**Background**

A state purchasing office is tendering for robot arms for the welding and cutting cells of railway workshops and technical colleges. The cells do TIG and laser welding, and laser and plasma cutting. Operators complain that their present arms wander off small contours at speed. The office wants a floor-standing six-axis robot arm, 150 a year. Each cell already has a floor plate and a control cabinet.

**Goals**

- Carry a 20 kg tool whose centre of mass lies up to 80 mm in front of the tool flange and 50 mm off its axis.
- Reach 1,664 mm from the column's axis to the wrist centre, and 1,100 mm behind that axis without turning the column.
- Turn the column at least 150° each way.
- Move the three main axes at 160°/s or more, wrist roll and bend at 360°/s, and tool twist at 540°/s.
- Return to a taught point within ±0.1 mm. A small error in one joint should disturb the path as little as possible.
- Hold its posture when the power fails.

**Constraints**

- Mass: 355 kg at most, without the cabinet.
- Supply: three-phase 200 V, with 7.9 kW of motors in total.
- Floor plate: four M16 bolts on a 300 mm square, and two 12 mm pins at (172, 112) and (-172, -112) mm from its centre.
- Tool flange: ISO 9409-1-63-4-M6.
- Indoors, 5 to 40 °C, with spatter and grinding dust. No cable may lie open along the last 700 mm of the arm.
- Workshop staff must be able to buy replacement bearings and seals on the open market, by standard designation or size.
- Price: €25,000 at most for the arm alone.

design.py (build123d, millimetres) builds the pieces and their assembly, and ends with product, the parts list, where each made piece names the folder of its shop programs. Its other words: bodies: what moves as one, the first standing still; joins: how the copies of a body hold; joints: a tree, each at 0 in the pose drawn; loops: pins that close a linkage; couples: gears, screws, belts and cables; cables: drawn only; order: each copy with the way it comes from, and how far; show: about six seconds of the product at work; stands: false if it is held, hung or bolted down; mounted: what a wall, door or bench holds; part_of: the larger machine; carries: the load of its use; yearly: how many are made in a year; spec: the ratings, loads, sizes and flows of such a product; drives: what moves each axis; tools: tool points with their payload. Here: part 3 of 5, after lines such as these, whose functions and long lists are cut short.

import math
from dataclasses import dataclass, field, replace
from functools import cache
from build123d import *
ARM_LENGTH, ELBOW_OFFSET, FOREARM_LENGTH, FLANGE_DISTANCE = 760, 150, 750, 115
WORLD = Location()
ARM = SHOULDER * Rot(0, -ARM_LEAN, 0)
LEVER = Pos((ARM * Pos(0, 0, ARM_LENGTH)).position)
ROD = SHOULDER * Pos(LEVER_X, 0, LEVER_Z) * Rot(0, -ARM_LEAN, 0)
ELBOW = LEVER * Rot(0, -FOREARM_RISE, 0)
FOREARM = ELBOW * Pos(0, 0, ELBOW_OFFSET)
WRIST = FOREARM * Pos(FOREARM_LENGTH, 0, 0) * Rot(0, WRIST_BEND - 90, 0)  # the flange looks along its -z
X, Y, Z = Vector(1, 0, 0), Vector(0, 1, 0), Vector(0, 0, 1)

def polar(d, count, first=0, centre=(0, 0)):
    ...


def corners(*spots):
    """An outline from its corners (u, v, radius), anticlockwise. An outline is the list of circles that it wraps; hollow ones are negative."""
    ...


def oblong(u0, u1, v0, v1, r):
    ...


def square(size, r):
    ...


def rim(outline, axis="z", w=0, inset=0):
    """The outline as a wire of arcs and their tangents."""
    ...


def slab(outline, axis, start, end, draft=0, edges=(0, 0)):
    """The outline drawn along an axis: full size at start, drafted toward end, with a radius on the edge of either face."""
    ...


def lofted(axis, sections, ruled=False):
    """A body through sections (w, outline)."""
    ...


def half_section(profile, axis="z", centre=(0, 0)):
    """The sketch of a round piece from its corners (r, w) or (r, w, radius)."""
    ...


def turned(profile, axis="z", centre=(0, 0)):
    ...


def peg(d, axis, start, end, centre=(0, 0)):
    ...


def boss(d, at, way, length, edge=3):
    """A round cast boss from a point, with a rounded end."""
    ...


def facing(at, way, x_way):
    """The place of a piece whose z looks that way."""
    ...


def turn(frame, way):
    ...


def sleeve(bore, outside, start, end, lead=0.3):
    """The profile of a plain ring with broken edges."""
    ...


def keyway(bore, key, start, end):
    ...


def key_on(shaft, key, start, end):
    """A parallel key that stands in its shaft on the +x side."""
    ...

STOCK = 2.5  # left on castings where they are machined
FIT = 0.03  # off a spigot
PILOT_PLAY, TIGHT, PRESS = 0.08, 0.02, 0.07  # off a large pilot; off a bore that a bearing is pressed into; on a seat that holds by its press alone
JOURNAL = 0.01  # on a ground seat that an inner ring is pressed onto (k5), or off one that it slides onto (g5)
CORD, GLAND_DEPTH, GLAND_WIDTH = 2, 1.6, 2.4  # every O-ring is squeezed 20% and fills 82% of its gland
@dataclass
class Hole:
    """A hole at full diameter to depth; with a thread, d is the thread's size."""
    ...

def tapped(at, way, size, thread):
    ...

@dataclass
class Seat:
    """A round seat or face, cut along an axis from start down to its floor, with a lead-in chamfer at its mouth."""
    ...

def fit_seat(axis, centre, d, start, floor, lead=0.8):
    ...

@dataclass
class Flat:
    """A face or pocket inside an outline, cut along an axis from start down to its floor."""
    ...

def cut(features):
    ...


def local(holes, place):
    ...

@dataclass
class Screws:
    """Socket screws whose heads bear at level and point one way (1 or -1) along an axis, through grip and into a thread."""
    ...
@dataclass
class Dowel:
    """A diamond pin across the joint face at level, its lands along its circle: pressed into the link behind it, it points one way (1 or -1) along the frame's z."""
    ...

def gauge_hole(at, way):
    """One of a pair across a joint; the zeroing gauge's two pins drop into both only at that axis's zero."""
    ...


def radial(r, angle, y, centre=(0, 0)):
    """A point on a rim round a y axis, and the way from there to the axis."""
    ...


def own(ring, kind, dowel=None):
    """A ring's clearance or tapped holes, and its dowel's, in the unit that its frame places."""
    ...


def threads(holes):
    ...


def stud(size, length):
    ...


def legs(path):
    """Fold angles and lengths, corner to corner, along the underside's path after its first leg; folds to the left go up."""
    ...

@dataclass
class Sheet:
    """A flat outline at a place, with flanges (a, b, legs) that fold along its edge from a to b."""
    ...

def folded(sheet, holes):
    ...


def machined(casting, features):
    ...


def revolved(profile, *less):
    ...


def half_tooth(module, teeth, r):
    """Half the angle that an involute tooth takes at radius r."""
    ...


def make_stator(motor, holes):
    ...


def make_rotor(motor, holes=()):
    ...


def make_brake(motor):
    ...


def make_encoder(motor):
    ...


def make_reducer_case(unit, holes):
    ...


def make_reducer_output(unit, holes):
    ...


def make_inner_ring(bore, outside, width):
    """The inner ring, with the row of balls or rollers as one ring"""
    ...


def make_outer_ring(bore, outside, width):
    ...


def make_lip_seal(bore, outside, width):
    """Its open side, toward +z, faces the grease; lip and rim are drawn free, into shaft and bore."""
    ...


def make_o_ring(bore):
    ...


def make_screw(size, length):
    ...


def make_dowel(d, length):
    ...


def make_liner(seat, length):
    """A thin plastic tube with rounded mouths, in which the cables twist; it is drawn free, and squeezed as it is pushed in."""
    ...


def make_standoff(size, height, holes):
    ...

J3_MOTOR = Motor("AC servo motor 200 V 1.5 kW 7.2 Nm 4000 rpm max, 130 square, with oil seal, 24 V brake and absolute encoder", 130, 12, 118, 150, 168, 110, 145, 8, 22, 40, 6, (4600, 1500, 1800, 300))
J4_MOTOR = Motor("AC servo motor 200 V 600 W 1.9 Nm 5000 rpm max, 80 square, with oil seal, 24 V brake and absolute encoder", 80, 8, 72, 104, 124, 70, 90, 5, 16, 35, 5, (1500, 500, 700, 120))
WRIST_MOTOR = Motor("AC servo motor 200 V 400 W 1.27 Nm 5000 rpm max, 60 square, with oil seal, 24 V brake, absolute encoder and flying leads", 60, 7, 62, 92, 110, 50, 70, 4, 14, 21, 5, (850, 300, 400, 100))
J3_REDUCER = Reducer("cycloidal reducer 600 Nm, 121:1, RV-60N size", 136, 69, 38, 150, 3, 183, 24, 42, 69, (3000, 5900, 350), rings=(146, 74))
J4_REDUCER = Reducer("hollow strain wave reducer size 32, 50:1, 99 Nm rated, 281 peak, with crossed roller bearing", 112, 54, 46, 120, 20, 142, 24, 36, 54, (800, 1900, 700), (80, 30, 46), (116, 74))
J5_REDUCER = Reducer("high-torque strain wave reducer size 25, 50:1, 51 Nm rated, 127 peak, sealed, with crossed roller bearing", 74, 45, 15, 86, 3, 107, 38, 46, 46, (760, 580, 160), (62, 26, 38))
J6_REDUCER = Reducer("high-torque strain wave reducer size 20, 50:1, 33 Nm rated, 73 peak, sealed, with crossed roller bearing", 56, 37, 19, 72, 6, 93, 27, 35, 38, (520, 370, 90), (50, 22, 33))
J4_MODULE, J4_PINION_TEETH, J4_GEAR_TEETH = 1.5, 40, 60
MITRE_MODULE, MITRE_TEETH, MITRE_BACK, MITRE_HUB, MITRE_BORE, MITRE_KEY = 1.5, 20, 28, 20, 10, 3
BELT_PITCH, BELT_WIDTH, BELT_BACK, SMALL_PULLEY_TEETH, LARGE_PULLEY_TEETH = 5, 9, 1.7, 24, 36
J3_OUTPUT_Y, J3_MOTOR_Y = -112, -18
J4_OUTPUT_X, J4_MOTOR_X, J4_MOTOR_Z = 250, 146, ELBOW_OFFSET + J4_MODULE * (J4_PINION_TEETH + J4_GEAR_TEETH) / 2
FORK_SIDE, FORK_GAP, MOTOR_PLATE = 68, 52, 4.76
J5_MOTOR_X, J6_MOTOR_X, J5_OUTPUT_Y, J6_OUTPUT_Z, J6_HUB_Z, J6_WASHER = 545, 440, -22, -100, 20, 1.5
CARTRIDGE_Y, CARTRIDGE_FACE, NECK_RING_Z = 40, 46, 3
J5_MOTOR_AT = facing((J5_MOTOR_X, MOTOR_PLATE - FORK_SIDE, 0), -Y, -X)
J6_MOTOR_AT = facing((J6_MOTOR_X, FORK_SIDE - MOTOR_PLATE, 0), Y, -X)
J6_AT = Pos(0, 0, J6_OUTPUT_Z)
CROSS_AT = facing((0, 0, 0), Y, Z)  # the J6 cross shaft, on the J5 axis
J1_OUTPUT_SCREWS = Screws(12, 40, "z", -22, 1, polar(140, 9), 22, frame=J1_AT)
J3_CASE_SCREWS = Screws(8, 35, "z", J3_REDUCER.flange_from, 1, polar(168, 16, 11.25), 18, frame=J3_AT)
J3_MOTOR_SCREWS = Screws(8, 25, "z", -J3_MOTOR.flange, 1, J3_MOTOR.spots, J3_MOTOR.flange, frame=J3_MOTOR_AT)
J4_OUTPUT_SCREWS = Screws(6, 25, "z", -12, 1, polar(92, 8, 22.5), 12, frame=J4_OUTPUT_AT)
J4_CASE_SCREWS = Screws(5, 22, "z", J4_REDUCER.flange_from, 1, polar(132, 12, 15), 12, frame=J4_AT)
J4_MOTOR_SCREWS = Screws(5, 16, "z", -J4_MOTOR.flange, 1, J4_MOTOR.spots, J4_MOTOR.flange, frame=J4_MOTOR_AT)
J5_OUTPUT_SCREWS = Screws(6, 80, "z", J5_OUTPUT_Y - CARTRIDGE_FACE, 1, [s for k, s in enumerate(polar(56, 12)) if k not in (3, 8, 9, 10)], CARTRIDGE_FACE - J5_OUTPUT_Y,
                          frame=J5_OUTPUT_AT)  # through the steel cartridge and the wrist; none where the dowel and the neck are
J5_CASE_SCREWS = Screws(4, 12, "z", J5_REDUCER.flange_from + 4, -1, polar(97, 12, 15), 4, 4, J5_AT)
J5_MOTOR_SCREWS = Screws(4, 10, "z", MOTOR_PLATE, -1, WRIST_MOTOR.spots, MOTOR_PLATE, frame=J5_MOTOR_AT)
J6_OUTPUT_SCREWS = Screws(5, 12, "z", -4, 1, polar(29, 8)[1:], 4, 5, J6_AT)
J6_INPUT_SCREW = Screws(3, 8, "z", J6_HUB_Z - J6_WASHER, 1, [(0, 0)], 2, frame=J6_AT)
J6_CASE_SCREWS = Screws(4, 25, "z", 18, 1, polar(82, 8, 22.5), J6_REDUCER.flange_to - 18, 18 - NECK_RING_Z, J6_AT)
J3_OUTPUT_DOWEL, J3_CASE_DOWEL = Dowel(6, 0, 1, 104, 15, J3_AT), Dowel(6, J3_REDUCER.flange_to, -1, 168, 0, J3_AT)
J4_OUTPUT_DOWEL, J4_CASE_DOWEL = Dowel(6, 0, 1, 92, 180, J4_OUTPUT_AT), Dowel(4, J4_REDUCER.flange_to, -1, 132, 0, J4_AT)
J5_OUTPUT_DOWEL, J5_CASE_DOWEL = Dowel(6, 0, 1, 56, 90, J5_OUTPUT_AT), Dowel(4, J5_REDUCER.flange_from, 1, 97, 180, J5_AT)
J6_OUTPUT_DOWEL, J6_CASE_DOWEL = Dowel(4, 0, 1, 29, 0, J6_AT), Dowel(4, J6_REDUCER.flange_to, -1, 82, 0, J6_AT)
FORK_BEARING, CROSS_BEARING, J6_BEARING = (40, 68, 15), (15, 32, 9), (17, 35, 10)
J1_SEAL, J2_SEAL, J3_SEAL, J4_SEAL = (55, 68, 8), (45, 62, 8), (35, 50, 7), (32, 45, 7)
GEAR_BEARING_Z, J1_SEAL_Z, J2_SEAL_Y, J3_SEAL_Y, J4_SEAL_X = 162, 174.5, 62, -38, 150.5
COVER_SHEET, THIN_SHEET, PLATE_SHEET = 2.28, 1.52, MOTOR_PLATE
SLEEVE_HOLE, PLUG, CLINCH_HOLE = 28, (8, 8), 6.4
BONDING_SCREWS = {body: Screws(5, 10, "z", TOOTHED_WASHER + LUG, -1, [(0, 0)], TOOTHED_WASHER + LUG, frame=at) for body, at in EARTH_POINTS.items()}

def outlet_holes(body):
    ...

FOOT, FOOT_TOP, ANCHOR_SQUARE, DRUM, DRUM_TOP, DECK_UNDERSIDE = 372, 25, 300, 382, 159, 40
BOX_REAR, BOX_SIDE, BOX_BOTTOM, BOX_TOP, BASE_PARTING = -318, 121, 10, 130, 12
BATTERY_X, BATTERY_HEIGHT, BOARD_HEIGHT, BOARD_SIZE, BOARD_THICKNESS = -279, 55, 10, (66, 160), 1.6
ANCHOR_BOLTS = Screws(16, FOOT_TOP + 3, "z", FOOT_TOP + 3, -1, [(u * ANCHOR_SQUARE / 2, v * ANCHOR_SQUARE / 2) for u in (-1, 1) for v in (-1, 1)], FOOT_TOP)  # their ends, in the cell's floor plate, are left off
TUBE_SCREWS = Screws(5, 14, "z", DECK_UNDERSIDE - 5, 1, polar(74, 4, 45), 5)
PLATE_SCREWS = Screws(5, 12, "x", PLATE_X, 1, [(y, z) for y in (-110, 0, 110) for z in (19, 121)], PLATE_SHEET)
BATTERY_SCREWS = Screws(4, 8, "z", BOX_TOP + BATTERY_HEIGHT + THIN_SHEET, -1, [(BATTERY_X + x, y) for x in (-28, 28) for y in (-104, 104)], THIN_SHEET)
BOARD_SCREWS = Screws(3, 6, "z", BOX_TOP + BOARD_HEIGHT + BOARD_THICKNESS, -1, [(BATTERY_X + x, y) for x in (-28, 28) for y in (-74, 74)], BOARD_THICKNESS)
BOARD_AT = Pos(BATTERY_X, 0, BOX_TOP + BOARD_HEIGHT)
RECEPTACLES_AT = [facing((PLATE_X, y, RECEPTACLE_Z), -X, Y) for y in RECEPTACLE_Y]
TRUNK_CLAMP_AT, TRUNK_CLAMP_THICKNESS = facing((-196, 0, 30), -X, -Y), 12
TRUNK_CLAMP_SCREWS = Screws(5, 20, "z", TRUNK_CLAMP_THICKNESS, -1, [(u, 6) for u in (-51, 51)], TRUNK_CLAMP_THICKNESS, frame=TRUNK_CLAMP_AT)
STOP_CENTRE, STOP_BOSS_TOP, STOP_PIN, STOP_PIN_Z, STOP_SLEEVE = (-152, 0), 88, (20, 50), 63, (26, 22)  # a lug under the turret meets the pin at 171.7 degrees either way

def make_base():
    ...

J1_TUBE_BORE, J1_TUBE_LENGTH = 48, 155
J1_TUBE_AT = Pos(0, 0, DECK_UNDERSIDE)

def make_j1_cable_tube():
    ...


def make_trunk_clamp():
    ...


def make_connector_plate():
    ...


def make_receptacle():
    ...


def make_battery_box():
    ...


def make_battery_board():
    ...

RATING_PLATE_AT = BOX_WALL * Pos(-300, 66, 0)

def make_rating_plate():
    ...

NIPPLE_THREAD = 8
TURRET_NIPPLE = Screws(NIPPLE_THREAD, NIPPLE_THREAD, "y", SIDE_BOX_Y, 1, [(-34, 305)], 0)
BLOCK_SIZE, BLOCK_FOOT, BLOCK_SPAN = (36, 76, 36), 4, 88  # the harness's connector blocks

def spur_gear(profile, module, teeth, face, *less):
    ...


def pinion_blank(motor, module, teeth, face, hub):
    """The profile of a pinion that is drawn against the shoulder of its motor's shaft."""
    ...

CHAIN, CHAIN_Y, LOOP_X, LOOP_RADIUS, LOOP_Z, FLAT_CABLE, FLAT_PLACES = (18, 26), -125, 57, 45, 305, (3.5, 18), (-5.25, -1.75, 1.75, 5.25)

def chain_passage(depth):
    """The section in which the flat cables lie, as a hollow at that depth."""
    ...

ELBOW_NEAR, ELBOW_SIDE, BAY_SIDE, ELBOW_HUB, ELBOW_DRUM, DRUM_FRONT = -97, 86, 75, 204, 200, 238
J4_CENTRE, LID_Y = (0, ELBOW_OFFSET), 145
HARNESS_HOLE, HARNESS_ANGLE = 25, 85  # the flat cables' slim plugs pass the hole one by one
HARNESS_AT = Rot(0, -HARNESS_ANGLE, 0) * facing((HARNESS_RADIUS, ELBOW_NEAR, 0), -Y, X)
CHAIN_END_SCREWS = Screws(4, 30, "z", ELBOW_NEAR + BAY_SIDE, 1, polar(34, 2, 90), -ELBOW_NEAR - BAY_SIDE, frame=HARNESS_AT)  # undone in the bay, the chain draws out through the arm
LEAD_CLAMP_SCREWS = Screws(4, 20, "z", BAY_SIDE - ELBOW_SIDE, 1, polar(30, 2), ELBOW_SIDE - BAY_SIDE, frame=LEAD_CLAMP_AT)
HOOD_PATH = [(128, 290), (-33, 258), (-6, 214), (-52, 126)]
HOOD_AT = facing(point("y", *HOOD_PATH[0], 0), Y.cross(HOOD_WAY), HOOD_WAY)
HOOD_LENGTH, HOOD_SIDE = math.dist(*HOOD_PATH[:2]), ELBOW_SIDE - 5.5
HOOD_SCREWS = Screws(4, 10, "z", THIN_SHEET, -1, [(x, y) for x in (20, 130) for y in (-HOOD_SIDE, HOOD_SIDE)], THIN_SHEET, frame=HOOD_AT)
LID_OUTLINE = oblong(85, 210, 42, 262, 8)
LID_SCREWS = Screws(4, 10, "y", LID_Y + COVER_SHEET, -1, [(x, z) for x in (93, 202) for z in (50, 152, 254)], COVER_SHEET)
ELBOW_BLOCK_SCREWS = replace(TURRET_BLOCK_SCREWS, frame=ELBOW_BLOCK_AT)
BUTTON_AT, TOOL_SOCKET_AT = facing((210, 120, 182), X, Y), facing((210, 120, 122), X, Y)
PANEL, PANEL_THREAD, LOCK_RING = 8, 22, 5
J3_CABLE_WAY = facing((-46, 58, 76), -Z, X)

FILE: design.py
ELBOW_CUTS = [
    Seat("y", (0, 0), J3_REDUCER.flange + 2, ELBOW_NEAR - 1, J3_OUTPUT_Y + J3_REDUCER.flange_to),
    fit_seat("y", (0, 0), J3_REDUCER.body, J3_OUTPUT_Y + J3_REDUCER.flange_to, J3_OUTPUT_Y + J3_REDUCER.length + 1),
    Flat("y", square(136, 10), J3_MOTOR_Y + 4, J3_MOTOR_Y),
    fit_seat("y", (0, 0), J3_MOTOR.spigot, J3_MOTOR_Y, J3_MOTOR_Y - 4),
    fit_seat("y", (0, 0), J3_SEAL[1], J3_MOTOR_Y - 4, J3_SEAL_Y),
    Flat("y", oblong(70, 225, 27, 277, 10), LID_Y + 4, LID_Y),
    Flat("y", oblong(94, 200, 206, 246, 8), 103, 98),
    Seat("x", J4_CENTRE, ELBOW_DRUM + 4, DRUM_FRONT + 4, DRUM_FRONT),
    Seat("x", J4_CENTRE, J4_REDUCER.flange + 2, DRUM_FRONT, J4_OUTPUT_X - J4_REDUCER.flange_to, 0.8),
    fit_seat("x", J4_CENTRE, J4_REDUCER.body, J4_OUTPUT_X - J4_REDUCER.flange_to, J4_OUTPUT_X - J4_REDUCER.length - 1),
    Flat("x", oblong(-46, 52, J4_MOTOR_Z - 44, J4_MOTOR_Z + 44, 10), J4_MOTOR_X - 4, J4_MOTOR_X),
    fit_seat("x", (0, J4_MOTOR_Z), J4_MOTOR.spigot, J4_MOTOR_X, J4_MOTOR_X + J4_MOTOR.recess, 0.5),
    Seat("x", (0, J4_MOTOR_Z), 65, J4_MOTOR_X + J4_MOTOR.recess, J4_MOTOR_X + 45),
    Seat("x", J4_CENTRE, 56, J4_SEAL_X + 12, J4_SEAL_X + J4_SEAL[2]), fit_seat("x", J4_CENTRE, J4_SEAL[1], J4_SEAL_X + J4_SEAL[2], J4_SEAL_X),
    *J3_CASE_SCREWS.tapped(), *J3_MOTOR_SCREWS.tapped(), *J4_CASE_SCREWS.tapped(), *J4_MOTOR_SCREWS.tapped(), *HOOD_SCREWS.tapped(), *LID_SCREWS.tapped(), *ELBOW_BLOCK_SCREWS.tapped(),
    Hole(HARNESS_AT.position, Y, HARNESS_HOLE, 24), Hole(J3_CABLE_WAY.position, Z, SLEEVE_HOLE, 10),
    *[Hole(at.position, -X, PANEL_THREAD + 0.5, PANEL + 1) for at in (BUTTON_AT, TOOL_SOCKET_AT)],
    *outlet_holes("elbow"), *BONDING_SCREWS["elbow"].tapped(),
    *[tapped((x, y, 263), -Z, 6, 9) for x in (205, 224) for y in (-40, 40)],
    *replace(CHAIN_END_SCREWS, level=0, way=-1).clear(), *LEAD_CLAMP_SCREWS.clear(), *J3_CASE_DOWEL.behind(), *J4_CASE_DOWEL.behind(),
    gauge_hole(*radial(130, 0, ELBOW_NEAR + 6)), gauge_hole((222, 0, 40), Z), tapped((202, 0, 40), Z, 4, 8),
]


@cache
def elbow_body():
    rear, waist, front = HOOD_PATH[1], HOOD_PATH[2], (HOOD_AT * Pos(-8, 0, 0)).position
    side = corners((-78, 76, 4), (150, 76, 4), (150, 276, 6), (front.X, front.Z, 5), (*rear, 3), (*waist, 2))
    with BuildPart() as body:
        add(turned([(0, 120), (ELBOW_DRUM / 2 - 14, 120), (ELBOW_DRUM / 2, 140, 12), (ELBOW_DRUM / 2, DRUM_FRONT + STOCK), (0, DRUM_FRONT + STOCK)], "x", J4_CENTRE))
        add(slab(oblong(140, 234, -55, 88, 6), "z", 195, 263, edges=(0, 3)))
        fillet(body.edges(Select.NEW), 3)
        add(slab(oblong(190, 230, -18, 18, 4), "z", 60, 40, edges=(0, 2)))
        fillet(body.edges(Select.NEW), 4)
        add(turned([(0, ELBOW_NEAR), (130, ELBOW_NEAR, 2), (130, ELBOW_NEAR + 12.5, 3), (ELBOW_HUB / 2, ELBOW_NEAR + 14, 6), (ELBOW_HUB / 2 - 1, J3_MOTOR_Y - 2, 10), (0, J3_MOTOR_Y - 2)], "y"))
        add(slab(square(134, 12), "y", J3_MOTOR_Y - 5, J3_MOTOR_Y + STOCK))
        add(slab(side, "y", -ELBOW_SIDE, ELBOW_SIDE, edges=(1.5, 1.5)))
        add(slab(corners((40, -70, 10), (146, 62, 10), (146, 90, 5), (40, 90, 5)), "y", -ELBOW_SIDE + 1, J3_MOTOR_Y - 8, edges=(4, 4)))
        add(slab(LID_OUTLINE, "y", 80, LID_Y + STOCK, edges=(4, 0)))
        add(slab(oblong(86, 95, 45, 82, 3), "y", J3_MOTOR_Y - 12, 88))
        add(lofted("y", [(-ELBOW_SIDE + 2, corners((62, 150, 4), (142, 160, 4), (142, 224, 4), (62, 224, 4))), (-143, corners((74, 165, 3), (88, 166, 3), (88, 222, 3), (75, 222, 3)))], True))
    return body.part

@cache
def elbow_rooms():
    """The hollows: the J3 seat, the J4 gear chamber, and the bay with the side box."""
    j3 = turned([(0, -105), (90, -105), (90, -72.5), (72.5, -72.5), (72.5, -42, 3), (63, -42), (58, -33, 4), (35, -33, 4), (31, -42), (20, -42), (20, -10), (0, -10)], "y")
    j4 = turned([(0, 130), (19, 130), (19, 160), (87, 160, 6), (87, 192, 6), (57.5, 192), (57.5, 216.5), (69.5, 216.5), (69.5, 250), (0, 250)], "x", J4_CENTRE)
    with BuildPart() as bay:
        add(slab(corners((-35, 134, 4), (-60, 85, 4), (J4_MOTOR_X - STOCK, 85, 8), (J4_MOTOR_X - STOCK, 272, 3), (120, 278, 3), (120, 310, 3), (-70, 310, 3), (-70, 134, 3)), "y", -BAY_SIDE, BAY_SIDE, edges=(2, 2)))
        add(turned([(0, -100), (ELBOW_HUB / 2, -100), (ELBOW_HUB / 2, J3_MOTOR_Y, 6), (0, J3_MOTOR_Y)], "y"), mode=Mode.SUBTRACT)
        add(slab(oblong(93, 202, 50, 254, 6), "y", 100.5, LID_Y + 10, edges=(3, 0)))
        add(slab(oblong(95, 138, 105, 195, 10), "y", 60, 110))
        add([boss(14, (x, LID_Y + 12, z), -Y, 32) for x, z in LID_SCREWS.spots], mode=Mode.SUBTRACT)
    return [j3, j4, bay.part]


@cache
def elbow_casting():
    with BuildPart() as casting:
        add(elbow_body())
        for room in elbow_rooms():
            add(room, mode=Mode.SUBTRACT)
    return casting.part


def make_elbow_housing():
    return machined(elbow_casting(), ELBOW_CUTS)


ELBOW_HOOD = Sheet(HOOD_AT, THIN_SHEET, corners((0, -ELBOW_SIDE, 4), (HOOD_LENGTH, -ELBOW_SIDE, 0), (HOOD_LENGTH, ELBOW_SIDE, 0), (0, ELBOW_SIDE, 4)),
                   [((HOOD_LENGTH, -ELBOW_SIDE), (HOOD_LENGTH, ELBOW_SIDE), legs([(-x, z) for x, z in HOOD_PATH]))])
ELBOW_LID = Sheet(facing((0, LID_Y + COVER_SHEET, 0), -Y, X), COVER_SHEET, LID_OUTLINE)


def make_elbow_hood():
    return folded(ELBOW_HOOD, HOOD_SCREWS.clear())


def make_elbow_lid():
    return folded(ELBOW_LID, LID_SCREWS.clear())


def flat_cable_way(start, end):
    return slab(chain_passage(0), "z", start, end)


def make_harness_grip():
    r = HARNESS_HOLE / 2 + 0.3
    return revolved([(0, -18), (r - 1, -18), (r, -16), (r, -1), (0, -1)], flat_cable_way(-20, 0))


def make_chain_end():
    depth, u = ELBOW_NEAR - CHAIN_Y, CHAIN[0] / 2
    with BuildPart() as end:
        add([slab([(0, -14, u - 1), (0, 14, u - 1)], "z", 0, 12), slab(oblong(-u, u, -11, 11, 2), "z", 0, depth + CHAIN[1] / 2)])
        add([flat_cable_way(0, depth), slab(chain_passage(depth), "y", -12, FLAT_CABLE[1] / 2), *cut(own(CHAIN_END_SCREWS, "tapped"))], mode=Mode.SUBTRACT)
    return end.part


def make_stop_button():
    return revolved([(0, -PANEL - 28), (10, -PANEL - 28), (10, -PANEL - 12), (PANEL_THREAD / 2, -PANEL - 12), (PANEL_THREAD / 2, 0), (15, 0), (15, 6), (9, 6), (9, 14), (17, 14), (17, 22, 4), (0, 24)])


def make_tool_socket():
    return revolved([(0, -PANEL - 12), (PANEL_THREAD / 2, -PANEL - 12), (PANEL_THREAD / 2, 0), (14, 0), (14, 3), (10, 3), (10, 14), (8, 14), (8, 5), (0, 5)])


J4_INPUT_SEAT, J4_INPUT_KEY, J4_GEAR_FACE, J4_PINION_FACE = 45, 4, (69, 84), (19, 36)
CIRCLIP_GROOVE, CIRCLIP_THICKNESS = 42.5, 1.75  # DIN 471 for a 45 shaft
J4_GEAR_TIP = J4_MODULE * (J4_GEAR_TEETH + 2) / 2
J4_PINION = pinion_blank(J4_MOTOR, J4_MODULE, J4_PINION_TEETH, J4_PINION_FACE, 28)
J4_GEAR = [(J4_INPUT_SEAT / 2 + 0.5, 60), (31, 60), (31, J4_GEAR_FACE[0]), (J4_GEAR_TIP, J4_GEAR_FACE[0]), (J4_GEAR_TIP, J4_GEAR_FACE[1]), (J4_INPUT_SEAT / 2 + 0.5, J4_GEAR_FACE[1]),
           (J4_INPUT_SEAT / 2, J4_GEAR_FACE[1] - 0.5), (J4_INPUT_SEAT / 2, 60.5)]


def make_j4_pinion():
    return spur_gear(J4_PINION, J4_MODULE, J4_PINION_TEETH, J4_PINION_FACE, keyway(J4_MOTOR.shaft, J4_MOTOR.key, 0, 40))


def make_j4_gear():
    return spur_gear(J4_GEAR, J4_MODULE, J4_GEAR_TEETH, J4_GEAR_FACE, keyway(J4_INPUT_SEAT, J4_INPUT_KEY, 55, 90))


def make_j4_input():
    seat, root, low, high = (J4_INPUT_SEAT - JOURNAL) / 2, CIRCLIP_GROOVE / 2, J4_GEAR_FACE[1], J4_GEAR_FACE[1] + CIRCLIP_THICKNESS + 0.1
    with BuildPart() as shaft:
        revolve(half_section([(18, 2), (22.5, 2), (22.5, 55), (26, 55), (26, 60), (seat, 60), (seat, low), (root, low), (root, high), (seat, high), (seat, 89), (seat - 0.5, 89.5), (18, 89.5)]), Axis.Z)
        add([J4_REDUCER.wave_generator(), key_on(J4_INPUT_SEAT, J4_INPUT_KEY, 62, 82)])
    return shaft.part


def make_circlip():
    r = CIRCLIP_GROOVE / 2
    with BuildPart() as clip:
        add([peg(2 * r + 7, "z", 0, CIRCLIP_THICKNESS, (-1.2, 0)), slab(oblong(r - 2, r + 6.5, -8, 8, 2), "z", 0, CIRCLIP_THICKNESS)])
        add([peg(2 * r, "z", 0, 2), slab(oblong(0, 2 * r, -1.5, 1.5, 0), "z", 0, 2), *[peg(2.5, "z", 0, 2, (r + 3, v)) for v in (-4.5, 4.5)]], mode=Mode.SUBTRACT)
    return clip.part


# ---------------------------------------------------------------- forearm (origin on J4 above J3)
RING_FRONT, ROOT_FLANGE, ROOT_PILOT, FORK_ROOT = 313, 184, 140, 620
WRIST_CENTRE, NEAR_CHEEK, FAR_CHEEK, LIP, CROWN, COVER_HEIGHT, LIP_THICKNESS = (FOREARM_LENGTH, 0), 64, 48, 48, 35, 22, 5
RING_AT, J4_TUBE_OUTSIDE, J4_TUBE_BORE = facing((0, 0, 0), X, Z), 33, 27
ROOT_SCREWS = Screws(8, 25, "x", RING_FRONT + 10, -1, polar(166, 6), 10)
ROOT_DOWEL = Dowel(6, RING_FRONT, 1, 166, 0, RING_AT)
# The wrist motors' flying leads plug into a block, reached through a window under the J5 cover
SERVICE_WINDOW, WRIST_BLOCK_SIZE, WRIST_BLOCK_AT = oblong(352, 408, -28, 28, 8), (30, 30, 34), facing((370, 46, 0), -Y, X)
WRIST_BLOCK_SCREWS = Screws(5, 12, "z", BLOCK_FOOT, -1, polar(42, 2, 90), BLOCK_FOOT, frame=WRIST_BLOCK_AT)
RING_SCREW = Screws(6, 12, "z", 90, -1, [(0, 0)], 0, frame=facing((282, 0, 0), (0, -1, -1), X))
RING_NIPPLE = replace(TURRET_NIPPLE, axis="z", level=90, way=-1, spots=[(0, 0)], frame=facing((J4_OUTPUT_X + 6, 0, 0), -Y, X))  # so that its drilling lies in the web
RING_PASSAGE = [Hole(RING_NIPPLE.points()[0], RING_NIPPLE.along, NIPPLE_THREAD, 59, 12), Hole(RING_NIPPLE.points(57)[0] - 6 * X, X, 4, 5)]  # from the nipple to the reducer's face
PLATE_SLOTS = [(u, v) for u in (-47, 47) for v in (-24, 24)]
J5_PLATE_SCREWS = Screws(4, 10, "z", MOTOR_PLATE, -1, PLATE_SLOTS, MOTOR_PLATE, frame=J5_MOTOR_AT)
J6_PLATE_SCREWS = replace(J5_PLATE_SCREWS, frame=J6_MOTOR_AT)
COVER_SPOTS = [(x, z) for x in (345, 470, 590, 695) for z in (-42, 42)]
NEAR_COVER_SCREWS = Screws(4, 12, "y", -FORK_SIDE - LIP_THICKNESS, 1, COVER_SPOTS + [(FOREARM_LENGTH + NEAR_CHEEK - 6, 0)], LIP_THICKNESS, 3)
FAR_COVER_SCREWS = Screws(4, 12, "y", FORK_SIDE + LIP_THICKNESS, -1, COVER_SPOTS + [(FOREARM_LENGTH + FAR_CHEEK - 6, 0)], LIP_THICKNESS, 3)

FOREARM_RING = [(J4_REDUCER.output / 2 + 0.8, 240), (89, 240), (90, 241), (90, 301), (93, 304), (93, RING_FRONT - 0.5), (92.5, RING_FRONT), (ROOT_PILOT / 2 + 0.8, RING_FRONT), (ROOT_PILOT / 2, RING_FRONT - 0.8),
                (ROOT_PILOT / 2, J4_OUTPUT_X + 12), (J4_TUBE_OUTSIDE / 2 + 0.5, J4_OUTPUT_X + 12), (J4_TUBE_OUTSIDE / 2, J4_OUTPUT_X + 11.5), (J4_TUBE_OUTSIDE / 2, J4_OUTPUT_X), (J4_REDUCER.output / 2, J4_OUTPUT_X), (J4_REDUCER.output / 2, 240.8)]
FOREARM_RING_HOLES = local(J4_OUTPUT_SCREWS.clear() + ROOT_SCREWS.tapped() + RING_SCREW.tapped() + RING_PASSAGE + BONDING_SCREWS["forearm"].tapped()
                           + J4_OUTPUT_DOWEL.behind() + ROOT_DOWEL.behind() + [gauge_hole((J4_OUTPUT_X + 22, 0, -90), Z)], RING_AT)
J4_TUBE = [(14.5, 138), (15.2, 138), (J4_SEAL[0] / 2, 140), (J4_SEAL[0] / 2, J4_OUTPUT_X - 1), ((J4_TUBE_OUTSIDE + PRESS) / 2, J4_OUTPUT_X), ((J4_TUBE_OUTSIDE + PRESS) / 2, J4_OUTPUT_X + 12), (20, J4_OUTPUT_X + 12), (20, J4_OUTPUT_X + 15),
           (15.5, J4_OUTPUT_X + 15), (J4_TUBE_BORE / 2, J4_OUTPUT_X + 13.5), (J4_TUBE_BORE / 2, 139)]


def make_forearm_ring():
    return revolved(FOREARM_RING, *cut(FOREARM_RING_HOLES))


def make_j4_cable_tube():
    return revolved(J4_TUBE)


def lip_outline(cheek):
    """The outline of a side cover, and of its pad on the forearm."""
    rear = [(346, LIP - 10, 10), (346, 10 - LIP, 10)]
    return rear + ([(672, -LIP - 40, -40), (*WRIST_CENTRE, cheek), (672, LIP + 40, -40)] if cheek > LIP else [(*WRIST_CENTRE, cheek)])


def forearm_section(y, z, r):
    """A full section, crowned above and below so that it draws from the sand."""
    return corners((-y, -z + 5, r), (0, -z, 150), (y, -z + 5, r), (y, z - 5, r), (0, z, 150), (-y, z - 5, r))


FOREARM_CUTS = [
    *[Flat("y", oblong(331, 830, -75, 75, 10), s * (FORK_SIDE + 10), s * FORK_SIDE) for s in (-1, 1)],
    *[Flat("y", oblong(x - 58, x + 58, -35, 35, 7), s * FORK_SIDE, s * (FORK_SIDE - MOTOR_PLATE)) for x, s in ((J5_MOTOR_X, -1), (J6_MOTOR_X, 1))],
    Seat("y", WRIST_CENTRE, J5_REDUCER.flange + 1, -FORK_SIDE, J5_OUTPUT_Y - J5_REDUCER.flange_from),
    fit_seat("y", WRIST_CENTRE, J5_REDUCER.body, J5_OUTPUT_Y - J5_REDUCER.flange_from, 1 - FORK_GAP, 0.5),
    Seat("y", WRIST_CENTRE, FORK_BEARING[1] - 0.4, FORK_SIDE, FORK_GAP - 1, 0.7),
    Seat("y", WRIST_CENTRE, FORK_BEARING[1] - TIGHT, FORK_GAP - 1, FORK_SIDE + 1, fits=True, roughed=True),  # bored in line with the reducer's seat, from its side
    Seat("x", (0, 0), ROOT_FLANGE + 10, RING_FRONT - 9, RING_FRONT - 4),
    Seat("x", (0, 0), ROOT_FLANGE + 10, RING_FRONT - 4, RING_FRONT, fits=True, island=ROOT_PILOT - PILOT_PLAY),
    *replace(ROOT_SCREWS, level=RING_FRONT, way=1).clear(), *J5_CASE_SCREWS.tapped(), *J5_PLATE_SCREWS.tapped(), *J6_PLATE_SCREWS.tapped(), *NEAR_COVER_SCREWS.tapped(), *FAR_COVER_SCREWS.tapped(),
    *WRIST_BLOCK_SCREWS.tapped(), *ROOT_DOWEL.ahead(), *J5_CASE_DOWEL.behind(), gauge_hole((FOREARM_LENGTH, FORK_SIDE - 7, -FAR_CHEEK), Z),
]


@cache
def forearm_body():
    with BuildPart() as body:
        add(turned([(0, RING_FRONT - 8), (ROOT_FLANGE / 2, RING_FRONT - 6), (ROOT_FLANGE / 2, 328, 3), (76, 330, 10), (60, 350), (0, 350)], "x"))
        add(lofted("x", [(329, forearm_section(67, 68, 40)), (FORK_ROOT, forearm_section(66, 61, 32)), (FOREARM_LENGTH - 2, forearm_section(66, 49, 18))]))
        for s, cheek in ((-1, NEAR_CHEEK), (1, FAR_CHEEK)):
            add(slab(lip_outline(cheek), "y", s * 40, s * (FORK_SIDE + STOCK)))
    return body.part


def fork_slot():
    return slab(corners((FORK_ROOT, -FORK_GAP, 46), (850, -FORK_GAP, 3), (850, FORK_GAP, 3), (FORK_ROOT, FORK_GAP, 46)), "z", -90, 90)


@cache
def forearm_room():
    with BuildPart() as room:
        add(lofted("x", [(RING_FRONT - 12, forearm_section(52, 60, 34)), (FORK_ROOT - 12, forearm_section(52, 54, 30))], True))
        for x, s in ((J5_MOTOR_X, -1), (J6_MOTOR_X, 1)):
            add([slab(oblong(x - 39, x + 39, -32.5, 32.5, 5), "y", s * 40, s * 80), slab(oblong(x - 52, x, -10, 10, 5), "y", s * 40, s * 80)])  # the notch lets the leads pass
        add(slab(SERVICE_WINDOW, "y", -40, -80))
        add(WRIST_BLOCK_AT * slab(oblong(-16, 16, -28, 28, 6), "z", -10, 0), mode=Mode.SUBTRACT)
    return room.part


@cache
def forearm_casting():
    with BuildPart() as casting:
        add(forearm_body())
        add([fork_slot(), forearm_room(), peg(J5_REDUCER.body - 5, "y", -80, -40, WRIST_CENTRE), peg(FORK_BEARING[1] - 5, "y", 40, 80, WRIST_CENTRE)], mode=Mode.SUBTRACT)
        add([slab([(u, v, 7.5), (1.3 * u, 1.3 * v, 7.5)], "x", ROOT_SCREWS.level, 352) for u, v in ROOT_SCREWS.spots], mode=Mode.SUBTRACT)
    return casting.part


def make_forearm():
    return machined(forearm_casting(), FOREARM_CUTS)


def crown_outline(cheek, inset):
    return [(364, CROWN - 12, 12 - inset), (364, 12 - CROWN, 12 - inset), (*WRIST_CENTRE, min(cheek - 12, 38) - inset)]


def side_cover_room(side, cheek):
    """Over the fork's ball bearing the wall comes in, and retains the outer ring."""
    return slab(crown_outline(cheek, 2)[:2] + [(*WRIST_CENTRE, min(cheek - 19, 36))], "y", side * (FORK_SIDE - 2), side * (FORK_SIDE + COVER_HEIGHT - 4), 8, (0, 2))


@cache
def side_cover_casting(side, cheek):
    face = side * FORK_SIDE
    with BuildPart() as cover:
        add(slab(lip_outline(cheek), "y", face - side * 1.5, face + side * (LIP_THICKNESS + 1), 3, (0, 2)))
        add(slab(crown_outline(cheek, -1.5), "y", face + side * 2, face + side * COVER_HEIGHT, 10, (0, 6)))
        add(side_cover_room(side, cheek), mode=Mode.SUBTRACT)
    return cover.part


def side_cover_cuts(side):
    return [Flat("y", oblong(320, 830, -75, 75, 10), side * (FORK_SIDE - 3), side * FORK_SIDE), *(NEAR_COVER_SCREWS if side < 0 else FAR_COVER_SCREWS).clear()]


def make_j5_belt_cover():
    return machined(side_cover_casting(-1, NEAR_CHEEK), side_cover_cuts(-1))


def make_j6_belt_cover():
    return machined(side_cover_casting(1, FAR_CHEEK), side_cover_cuts(1))


MOTOR_PLATE_SHEET = Sheet(Location(), MOTOR_PLATE, oblong(-56, 56, -34, 34, 6), windows=[[(0, 0, WRIST_MOTOR.spigot / 2 + 0.1)]] + [[(u - 1.5, v, 2.4), (u + 1.5, v, 2.4)] for u, v in PLATE_SLOTS])  # the slots tension the belt
MOTOR_PLATE_HOLES = [replace(h, d=4.8) for h in local(J5_MOTOR_SCREWS.clear(), J5_MOTOR_AT)]


def make_motor_plate():
    return folded(MOTOR_PLATE_SHEET, MOTOR_PLATE_HOLES)


PULLEY_LENGTH, PULLEY_FLANGE, PULLEY_Y = 14, 1.5, FORK_SIDE - MOTOR_PLATE + WRIST_MOTOR.shoulder
GROOVE_RADIUS, GROOVE_DEPTH, TIP_RADIUS = 1.6, 2.16, 0.48  # HTD 5M
J5_INPUT, J5_INPUT_KEY, SET_SCREW, SET_SCREW_ANGLES = 10, 3, (4, 6), (0, 120)


def pulley_radius(teeth):
    return round(BELT_PITCH * teeth / math.tau - 0.57, 2)


def pulley_profile(teeth, bore):
    r, b, top = pulley_radius(teeth), (bore + JOURNAL) / 2, PULLEY_LENGTH - PULLEY_FLANGE
    return [(b + 0.4, 0), (r + 2.5, 0), (r + 2.5, PULLEY_FLANGE), (r, PULLEY_FLANGE), (r, top), (r + 2.5, top), (r + 2.5, PULLEY_LENGTH), (b + 0.4, PULLEY_LENGTH), (b, PULLEY_LENGTH - 0.4), (b, 0.4)]


def pulley_grooves(teeth):
    """Each groove has a round floor, and flares into the rounded tips beside it."""
    r, tip = pulley_radius(teeth), GROOVE_RADIUS + TIP_RADIUS + 0.05
    along = math.sqrt((r - TIP_RADIUS) ** 2 - tip ** 2)
    groove = slab([(r - GROOVE_DEPTH + GROOVE_RADIUS, 0, GROOVE_RADIUS), (along, -tip, -TIP_RADIUS), (r - 0.1, -tip - 0.3, 0), (r + 1, 0, 0), (r - 0.1, tip + 0.3, 0), (along, tip, -TIP_RADIUS)],
                  "z", PULLEY_FLANGE, PULLEY_LENGTH - PULLEY_FLANGE)
    return [Rot(0, 0, 360 * k / teeth) * groove for k in range(teeth)]


def set_screws_at(bore, key):
    """One of a pulley's set screws stands on the key, the other on the shaft."""
    return [Rot(0, 0, angle) * facing((bore / 2 + on + SET_SCREW[1], 0, PULLEY_LENGTH / 2), X, Z) for angle, on in zip(SET_SCREW_ANGLES, (0.4 * key, 0))]


def pulley_holes(teeth, bore):
    r = pulley_radius(teeth)
    return [Hole(at.position, turn(at, -X), SET_SCREW[0], r - bore / 2 + 1, r - bore / 2 + 0.5) for at in (Rot(0, 0, angle) * Pos(r, 0, PULLEY_LENGTH / 2) for angle in SET_SCREW_ANGLES)]


def make_pulley(teeth, bore, key):
    return revolved(pulley_profile(teeth, bore), keyway(bore, key, -1, 20), *pulley_grooves(teeth), *cut(pulley_holes(teeth, bore)))


def make_belt(span, teeth):
    """A belt round a motor's pulley at the origin and the driven one; its teeth are left off"""
    around = lambda out: [(0, 0, pulley_radius(SMALL_PULLEY_TEETH) + out), (-span, 0, pulley_radius(teeth) + out)]
    with BuildPart() as belt:
        extrude(Face(rim(around(BELT_BACK)), [rim(around(0.02))]), BELT_WIDTH, dir=Z)
    return belt.part


def make_j5_input():
    seat = PULLEY_Y + J5_OUTPUT_Y
    with BuildPart() as shaft:
        revolve(half_section([(0, 6), (7, 6), (7, seat), (J5_INPUT / 2, seat), (J5_INPUT / 2, seat + PULLEY_LENGTH - 0.5), (J5_INPUT / 2 - 0.5, seat + PULLEY_LENGTH), (0, seat + PULLEY_LENGTH)]), Axis.Z)
        add([J5_REDUCER.wave_generator(), key_on(J5_INPUT, J5_INPUT_KEY, seat + 1, seat + PULLEY_LENGTH - 1)])
    return shaft.part


# ---------------------------------------------------------------- wrist (origin at its centre, the flange below)
WRIST_SIDE, NECK, GEAR_ROOM, GEAR_ROOM_FLOOR, CARTRIDGE_FLANGE, J6_BEARING_Z, END_PLAY = 50, 94, 44, -14, 67, -MITRE_BACK, 0.1
J6_SLEEVE_FLANGE = (66, 3)
NECK_END, J6_SEAT_Z = J6_OUTPUT_Z + J6_REDUCER.flange_to, J6_OUTPUT_Z + J6_REDUCER.length
WRIST_CUTS = [
    *[Seat("y", (0, 0), 140, s * (WRIST_SIDE + 5), s * WRIST_SIDE) for s in (-1, 1)],
    Seat("y", (0, 0), J5_REDUCER.body + 2, -WRIST_SIDE, J5_OUTPUT_Y - 2.5),
    fit_seat("y", (0, 0), J5_REDUCER.output, J5_OUTPUT_Y - 2.5, J5_OUTPUT_Y, 0.5),
    Seat("y", (0, 0), CARTRIDGE_FLANGE + 1, WRIST_SIDE, CARTRIDGE_Y),
    fit_seat("y", (0, 0), GEAR_ROOM, CARTRIDGE_Y, GEAR_ROOM_FLOOR, 0.5),
    Seat("z", (0, 0), NECK + 8, NECK_END - 5, NECK_END),
    fit_seat("z", (0, 0), J6_REDUCER.body, NECK_END, J6_SEAT_Z, 0.5),
    Seat("z", (0, 0), J6_SLEEVE_FLANGE[0] + 1, J6_SEAT_Z, J6_SEAT_Z + J6_SLEEVE_FLANGE[1]),
    fit_seat("z", (0, 0), J6_BEARING[1] + JOURNAL, J6_SEAT_Z + J6_SLEEVE_FLANGE[1], J6_BEARING_Z, 0.5),
    Seat("z", (0, 0), J6_BEARING[1] - 2, J6_BEARING_Z, -6),
    *replace(J5_OUTPUT_SCREWS, level=J5_OUTPUT_Y - CARTRIDGE_Y, grip=CARTRIDGE_Y - J5_OUTPUT_Y).clear(), *J6_CASE_SCREWS.tapped(),
    *J5_OUTPUT_DOWEL.behind(), *J6_CASE_DOWEL.behind(), gauge_hole((-45.5, WRIST_SIDE - 7, 0), X),
]
ZERO_NOTCH = [(0, -NECK / 2 + 0.2, 2), (0, -NECK / 2 - 3, 2)]  # a blade drops into the notches of neck ring and tool flange at J6's zero
NECK_RING = sleeve(J6_REDUCER.body + 0.05, NECK, NECK_RING_Z, J6_REDUCER.flange_from, 0.5)
NECK_RING_CUTS = [Flat("z", ZERO_NOTCH, NECK_RING_Z - 1, NECK_RING_Z + 12), *local(replace(J6_CASE_SCREWS, grip=J6_REDUCER.flange_from - J6_CASE_SCREWS.level).clear(), J6_AT)]


@cache
def wrist_body():
    ends = oblong(-WRIST_SIDE - STOCK - 1, WRIST_SIDE + STOCK + 1, NECK_END - STOCK - 1, 70, 3)
    with BuildPart() as body:
        revolve(half_section([(0, -60), (57, -60), (57, -24, 14), (46.5, 6, 30), (45, 60), (0, 60)], "y"), Axis.Y)
        add(turned([(0, -80), (NECK / 2, -80), (NECK / 2, NECK_END), (NECK / 2 - 5, -12), (0, -12)]))
        fillet(body.edges(Select.NEW), 6)
        add(slab(ends, "x", 0, 60, 1.2).fuse(slab(ends, "x", 0, -60, 1.2)), mode=Mode.INTERSECT)
    return body.part


@cache
def wrist_room():
    with BuildPart() as room:
        add(turned([(0, -70), (41.5, -70), (41.5, J5_OUTPUT_Y - 5), (8, J5_OUTPUT_Y - 5), (8, GEAR_ROOM_FLOOR + 3), (19.5, GEAR_ROOM_FLOOR + 3), (19.5, 70), (0, 70)], "y"))
        add(turned([(0, -90), (30, -90), (30, J6_SEAT_Z), (14, J6_SEAT_Z), (14, 0), (0, 0)]))
    return room.part


@cache
def wrist_casting():
    with BuildPart() as casting:
        add(wrist_body())
        add(wrist_room(), mode=Mode.SUBTRACT)
    return casting.part


def make_wrist_body():
    return machined(wrist_casting(), WRIST_CUTS)


def make_neck_ring():
    return revolved(NECK_RING, *cut(NECK_RING_CUTS))


CROSS_BEARINGS_Y = (MITRE_BACK, FORK_SIDE - CROSS_BEARING[2])
CROSS_COLLAR = (CROSS_BEARINGS_Y[0] + CROSS_BEARING[2], CROSS_BEARINGS_Y[1])
CROSS_SEAT, FORK_JOURNAL = (CROSS_BEARING[1] + JOURNAL) / 2, (FORK_BEARING[0] - JOURNAL) / 2  # slide fits: each bearing is pressed on one ring only
CROSS_JOURNAL, J6_JOURNAL = ((sizes[0] + JOURNAL) / 2 for sizes in (CROSS_BEARING, J6_BEARING))
CARTRIDGE = [(16.5, MITRE_BACK), (21.5, MITRE_BACK), ((GEAR_ROOM - FIT) / 2, MITRE_BACK + 0.5), ((GEAR_ROOM - FIT) / 2, CARTRIDGE_Y), (CARTRIDGE_FLANGE / 2, CARTRIDGE_Y), (CARTRIDGE_FLANGE / 2, CARTRIDGE_FACE),
             (22, CARTRIDGE_FACE), (22, FORK_SIDE - FORK_BEARING[2]), (FORK_JOURNAL, FORK_SIDE - FORK_BEARING[2]), (FORK_JOURNAL, FORK_SIDE - 0.5), (19.5, FORK_SIDE), (16.5, FORK_SIDE), (CROSS_SEAT, FORK_SIDE - 0.5),
             (CROSS_SEAT, CROSS_COLLAR[1] - END_PLAY), (14, CROSS_COLLAR[1] - END_PLAY), (14, CROSS_COLLAR[0]), (CROSS_SEAT, CROSS_COLLAR[0]), (CROSS_SEAT, MITRE_BACK + 0.5)]
CARTRIDGE_HOLES = local(replace(J5_OUTPUT_SCREWS, grip=CARTRIDGE_FACE - CARTRIDGE_Y).clear(), CROSS_AT)
MITRE_SEAT = (MITRE_BORE - TIGHT) / 2
CROSS_SHAFT = [(0, 14), (MITRE_SEAT - 0.5, 14), (MITRE_SEAT, 14.5), (MITRE_SEAT, MITRE_BACK), (7.2, MITRE_BACK), (CROSS_JOURNAL, MITRE_BACK + 0.5), (CROSS_JOURNAL, CROSS_COLLAR[0]), (9.5, CROSS_COLLAR[0]), (9.5, CROSS_COLLAR[1]),
               (CROSS_JOURNAL, CROSS_COLLAR[1]), (CROSS_JOURNAL, PULLEY_Y), (WRIST_MOTOR.shaft / 2, PULLEY_Y), (WRIST_MOTOR.shaft / 2, PULLEY_Y + PULLEY_LENGTH - 0.5), (6.5, PULLEY_Y + PULLEY_LENGTH), (0, PULLEY_Y + PULLEY_LENGTH)]
J6_COLLAR = (J6_BEARING_Z - J6_BEARING[2] - 8, J6_BEARING_Z - J6_BEARING[2])  # between the two bearings, which take the mesh force off the wave generator
J6_BEARINGS_Z = (J6_COLLAR[1], J6_COLLAR[0] - J6_BEARING[2])
J6_END = J6_INPUT_SCREW.points(J6_INPUT_SCREW.grip)[0].Z
J6_SHAFT = [(0, J6_END), (MITRE_SEAT - 0.5, J6_END), (MITRE_SEAT, J6_END + 0.5), (MITRE_SEAT, J6_SEAT_Z), (8, J6_SEAT_Z), (8, J6_BEARINGS_Z[1] - 0.5), (J6_JOURNAL, J6_BEARINGS_Z[1]), (J6_JOURNAL, J6_COLLAR[0]),
            (10.5, J6_COLLAR[0]), (10.5, J6_COLLAR[1]), (J6_JOURNAL, J6_COLLAR[1]), (J6_JOURNAL, -MITRE_BACK - 0.5), (8, -MITRE_BACK), (MITRE_SEAT, -MITRE_BACK), (MITRE_SEAT, -14.5), (MITRE_SEAT - 0.5, -14), (0, -14)]
J6_SLEEVE_END = J6_BEARINGS_Z[1] - END_PLAY
J6_SLEEVE = [(14.5, J6_SEAT_Z), (J6_SLEEVE_FLANGE[0] / 2, J6_SEAT_Z), (J6_SLEEVE_FLANGE[0] / 2, J6_SEAT_Z + J6_SLEEVE_FLANGE[1]), ((J6_BEARING[1] - PILOT_PLAY) / 2, J6_SEAT_Z + J6_SLEEVE_FLANGE[1]),
             ((J6_BEARING[1] - PILOT_PLAY) / 2, J6_SLEEVE_END - 0.5), (17, J6_SLEEVE_END), (14.5, J6_SLEEVE_END)]  # it carries the mitre gear's thrust to the reducer's case, 1 clear of the output
SMALL_KEY_LENGTH, PULLEY_KEY_LENGTH = 10, 12
CROSS_KEYS = [(MITRE_BORE, MITRE_KEY, 16, SMALL_KEY_LENGTH), (WRIST_MOTOR.shaft, WRIST_MOTOR.key, PULLEY_Y + 1, PULLEY_KEY_LENGTH)]  # shaft, key, start, length
J6_KEYS = [(MITRE_BORE, MITRE_KEY, -26, SMALL_KEY_LENGTH), (MITRE_BORE, MITRE_KEY, -76, SMALL_KEY_LENGTH)]


def key_seats(keys):
    return [Flat("x", [(0, start + key / 2, key / 2), (0, start + length - key / 2, key / 2)], shaft / 2 + 0.5, shaft / 2 - 0.6 * key) for shaft, key, start, length in keys]


def make_bevel_cartridge():
    return revolved(CARTRIDGE, *cut(CARTRIDGE_HOLES))


def make_cross_shaft():
    return revolved(CROSS_SHAFT, *cut(key_seats(CROSS_KEYS)))


def make_j6_shaft():
    return revolved(J6_SHAFT, *cut(key_seats(J6_KEYS) + J6_INPUT_SCREW.tapped()))


def make_j6_bearing_sleeve():
    return revolved(J6_SLEEVE)


def make_key(shaft, key, length):
    with BuildPart() as piece:
        add(key_on(shaft, key, 0, length))
    return piece.part


MITRE_SET_SCREW = (3, 3)  # the mitre gears' room lies between sealed bearings, and is packed with grease for life
MITRE_SET_SCREW_AT = facing((MITRE_BORE / 2 + 0.4 * MITRE_KEY + MITRE_SET_SCREW[1], 0, 23), X, Z)
MITRE_HOLE = Hole(Vector(MITRE_HUB / 2, 0, MITRE_SET_SCREW_AT.position.Z), -X, MITRE_SET_SCREW[0], 7, 6)


def make_mitre_gear(first):
    """A straight mitre gear with its apex at the origin and its back toward +z; its first tooth stands that many pitches from the keyway."""
    cone, virtual, m = MITRE_MODULE * MITRE_TEETH / math.sqrt(2), MITRE_TEETH * math.sqrt(2), MITRE_MODULE
    along, out = Vector(1, 0, 1).normalized(), Vector(1, 0, -1).normalized()
    flank = lambda r, s: along * cone + out * (r * math.cos(half_tooth(m, virtual, r)) - cone) + Y * (s * (r * math.sin(half_tooth(m, virtual, r)) - 0.03))
    heel = [flank(cone + h * m, s) for s, heights in ((-1, (-1.6, -0.8, 0, 0.5, 1)), (1, (1, 0.5, 0, -0.8, -1.6))) for h in heights]
    toe = 1 - 6 / cone
    root, back = along * cone - out * 1.25 * m, along * cone - out * 3 * m
    with BuildPart() as gear:
        revolve(half_section([(MITRE_BORE / 2, root.Z * toe + 1), (root.X * toe - 1, root.Z * toe + 1), (root.X * toe, root.Z * toe), (root.X, root.Z), (back.X, back.Z), (MITRE_HUB / 2, back.Z), (MITRE_HUB / 2, MITRE_BACK), (MITRE_BORE / 2, MITRE_BACK)]), Axis.Z)
        tooth = Solid.make_loft([Wire.make_polygon([p * f for p in heel]) for f in (toe + 0.005, 0.995)], True)
        add([Rot(0, 0, 360 * (k + first) / MITRE_TEETH) * tooth for k in range(MITRE_TEETH)])
        add([keyway(MITRE_BORE, MITRE_KEY, 0, 30), MITRE_HOLE.solid], mode=Mode.SUBTRACT)
    return gear.part

def make_j6_input():
    with BuildPart() as hub:
        revolve(half_section(sleeve(MITRE_BORE, 18, J6_HUB_Z, J6_REDUCER.length)), Axis.Z)
        add(J6_REDUCER.wave_generator())
        add(keyway(MITRE_BORE, MITRE_KEY, 0, 50), mode=Mode.SUBTRACT)
    return hub.part


FLANGE_FACE = -FLANGE_DISTANCE - J6_OUTPUT_Z  # ISO 9409-1-63-4-M6: 80 rim, 40 pilot, four M6 and a 6 dowel on a 63 circle
TOOL_RIM, TOOL_RIM_END = (80 - FIT) / 2, FLANGE_FACE + 8  # behind it the flange is as wide as the neck, for the zero notch
TOOL_FLANGE = [(20.5, FLANGE_FACE), (TOOL_RIM - 1, FLANGE_FACE), (TOOL_RIM, FLANGE_FACE + 1), (TOOL_RIM, TOOL_RIM_END), (NECK / 2 - 0.5, TOOL_RIM_END), (NECK / 2, TOOL_RIM_END + 0.5), (NECK / 2, 1.5), (NECK / 2 - 0.5, 2), (J6_REDUCER.output / 2 + 0.5, 2), (J6_REDUCER.output / 2, 1.5), (J6_REDUCER.output / 2, 0),
               (0, 0), (0, FLANGE_FACE + 6), (20, FLANGE_FACE + 6), (20, FLANGE_FACE + 0.5)]
TOOL_FLANGE_CUTS = [Flat("z", ZERO_NOTCH, 3, -6), *local(J6_OUTPUT_SCREWS.clear() + J6_OUTPUT_DOWEL.behind(), J6_AT),
                    *[tapped((u, v, FLANGE_FACE), Z, 6, 10) for u, v in polar(63, 4, 45)], Hole(Vector(31.5, 0, FLANGE_FACE), Z, 6, 9, reamed=True)]


def make_tool_flange():
    return revolved(TOOL_FLANGE, *cut(TOOL_FLANGE_CUTS))


# ---------------------------------------------------------------- the list of pieces: body, shape, places, and what it is
WHITE, BLACK_STEEL, BLACK = "#ebeedb paint", "blackened steel", "#17181b paint"
SIDE = Rot(-90, 0, 0)  # lays a piece's z along +y
PARTS = {}


def part(name, listing, shape, *places):
    """Each place is a body, then where the piece lies on it."""
    PARTS[name] = (listing, shape, list(places))


def made(name, material, finish, shape, *places):
    part(name, {"folder": name.lower().replace(" ", "_"), "material": material, "finish": finish}, shape, *places)


def bought(name, what, finish, material, grams, shape, *places, threaded=(), **words):
    part(name, {"bought": what, "finish": finish, "material": material, "grams": grams, **({"threads": list(threaded)} if threaded else {}), **words}, shape, *places)


def screws(name, *rings, finish=BLACK_STEEL):
    """Each ring is a body and its screws."""
    first = rings[0][1]
    part(name, {"bought": f"ISO4762 M{first.size}x{first.length}", "finish": finish}, lambda: make_screw(first.size, first.length), *[(body, at) for body, ring in rings for at in ring.places])


def bearing(name, what, sizes, grams, inner, outer):
    for ring, share, shape, places in (("inner", 0.35, make_inner_ring, inner), ("outer", 0.65, make_outer_ring, outer)):
        bought(f"{name} {ring} ring", what, "steel", "bearing steel 100Cr6", round(share * grams), lambda shape=shape: shape(*sizes), *places)


def motor(name, unit, holes, shaft_holes, *mounts):
    """Each mount is the body that carries the motor, its rotor's body, and its place."""
    fixed = [(body, at) for body, _, at in mounts]
    bought(f"{name} stator", unit.name, BLACK, "steel", unit.grams[0], lambda: make_stator(unit, holes), *fixed, threaded=threads(holes))
    bought(f"{name} rotor", unit.name, "steel", "steel", unit.grams[1], lambda: make_rotor(unit, shaft_holes), *[(body, at) for _, body, at in mounts], threaded=threads(shaft_holes))
    bought(f"{name} brake", unit.name, BLACK, "steel", unit.grams[2], lambda: make_brake(unit), *fixed)
    bought(f"{name} encoder", unit.name, "black plastic", "PA6-GF30", unit.grams[3], lambda: make_encoder(unit), *fixed)


def reducer(name, unit, case, case_holes, output, output_holes, shape, source, threaded=(), finish="dark grey steel"):
    bought(f"{name} reducer case", unit.name, finish, "steel", unit.grams[0], lambda: make_reducer_case(unit, case_holes), case)
    bought(f"{name} reducer output", unit.name, "steel", "steel", unit.grams[1], lambda: make_reducer_output(unit, output_holes), output, threaded=threads(output_holes))
    bought(f"{name} reducer input", unit.name, "steel", "steel", unit.grams[2], shape, source, threaded=threaded)


def seal(name, sizes, *places, rubber="NBR"):
    bought(name, "radial shaft seal {} x {} x {} {}".format(*sizes, rubber), "black rubber", f"rubber {rubber}", round(sizes[1] / 3), lambda: make_lip_seal(*sizes), *places)


def o_ring(name, bore, place, stretch=0):
    part(name, {"bought": f"ORING {bore}x{CORD}", "finish": "black rubber"}, lambda: make_o_ring(bore + stretch), place)


LINKS = {"base": WORLD, "turret": WORLD, "J1 input": WORLD, "J1 rotor": WORLD, "J2 rotor": WORLD, "lower arm": ARM, "lever": LEVER, "rod": ROD,
         "elbow": ELBOW, "J3 rotor": ELBOW, "J4 input": ELBOW, "J4 rotor": ELBOW, "forearm": FOREARM, "J5 input": FOREARM, "J5 rotor": FOREARM, "J6 rotor": FOREARM,
         "wrist": WRIST, "J6 cross shaft": WRIST, "J6 input": WRIST, "flange": WRIST}
IRON, DUCTILE, CAST_ALLOY, SHEET, ALLOY_STEEL, STEEL, ALUMINIUM = "cast iron", "ductile iron", "aluminium A356", "steel DC01", "alloy steel 42CrMo4", "steel C45", "aluminium 6061-T6"
HERE = Location()

made("Base", IRON, WHITE, make_base, ("base", HERE))
made("J1 cable tube", STEEL, BLACK_STEEL, make_j1_cable_tube, ("base", J1_TUBE_AT))
made("Connector plate", "mild steel S235", WHITE, make_connector_plate, ("base", HERE))
made("Battery box", SHEET, WHITE, make_battery_box, ("base", HERE))
made("Battery board", "FR4", "green plastic", make_battery_board, ("base", BOARD_AT))
made("Rating plate", "aluminium 5052-H32", "#8c9094 paint", make_rating_plate, ("base", RATING_PLATE_AT))
bought("Power receptacle", "circular receptacle, 32 poles 500 V, mixed contacts up to 46 A, keyed", "dark grey steel", "aluminium A380", 190, make_receptacle, ("base", RECEPTACLES_AT[0]))
bought("Signal receptacle", "circular receptacle, 37 poles 250 V 5 A, keyed", "dark grey steel", "aluminium A380", 170, make_receptacle, ("base", RECEPTACLES_AT[1]))
for title, ring, height in (("Box standoff", BATTERY_SCREWS, BATTERY_HEIGHT), ("Board standoff", BOARD_SCREWS, BOARD_HEIGHT)):
    socket = [tapped((0, 0, height), -Z, ring.size, 2 * ring.size)]
    bought(title, f"hexagon standoff M{ring.size} x {height}, male and female", "brass", "brass C360", round(height * ring.size / 12), lambda ring=ring, height=height, socket=socket: make_standoff(ring.size, height, socket),
           *[("base", Pos(x, y, BOX_TOP)) for x, y in ring.spots], threaded=threads(socket) + [stud(ring.size, 2 * ring.size)])
part("Anchor washer", {"bought": "ISO7089 M16", "finish": "zinc steel"}, lambda: revolved(sleeve(17, 30, 0, 3, 0.1)), *[("base", Pos(x, y, FOOT_TOP)) for x, y in ANCHOR_BOLTS.spots])
bought("Anchor bolt", "socket head anchor screw M16 x 45, drawn down to the floor plate", "zinc steel", "steel", 100, lambda: make_screw(ANCHOR_BOLTS.size, ANCHOR_BOLTS.length), *[("base", at) for at in ANCHOR_BOLTS.places],
       threaded=[stud(ANCHOR_BOLTS.size, ANCHOR_BOLTS.length)], hosted=True)
bought("J1 liner", "PTFE hose 48 x 45, cut to length", "white plastic", "PTFE", 79, lambda: make_liner(J1_TUBE_BORE, J1_TUBE_LENGTH + 11), ("base", J1_TUBE_AT * Pos(0, 0, -8)), flexible=True)
bought("Trunk clamp", "split cable entry clamp for one 15 and three 11 cables", "black plastic", "PA6", 20, make_trunk_clamp, ("base", TRUNK_CLAMP_AT))
part("Stop pin", {"bought": "ISO2338 {}x{}".format(*STOP_PIN), "finish": "steel"}, lambda: make_dowel(*STOP_PIN), ("base", Pos(*STOP_CENTRE, STOP_PIN_Z)))
bought("Stop sleeve", "polyurethane bush 20 x 26 x 22", "#dcd79a plastic", "TPU", 6, lambda: revolved(sleeve(STOP_PIN[0] - 0.3, STOP_SLEEVE[0], 0, STOP_SLEEVE[1], 0.5)), ("base", Pos(*STOP_CENTRE, STOP_BOSS_TOP)))
screws("Trunk clamp screw", ("base", TRUNK_CLAMP_SCREWS))
screws("J1 output screw", ("base", J1_OUTPUT_SCREWS))
screws("Tube screw", ("base", TUBE_SCREWS))
screws("Plate screw", ("base", PLATE_SCREWS))
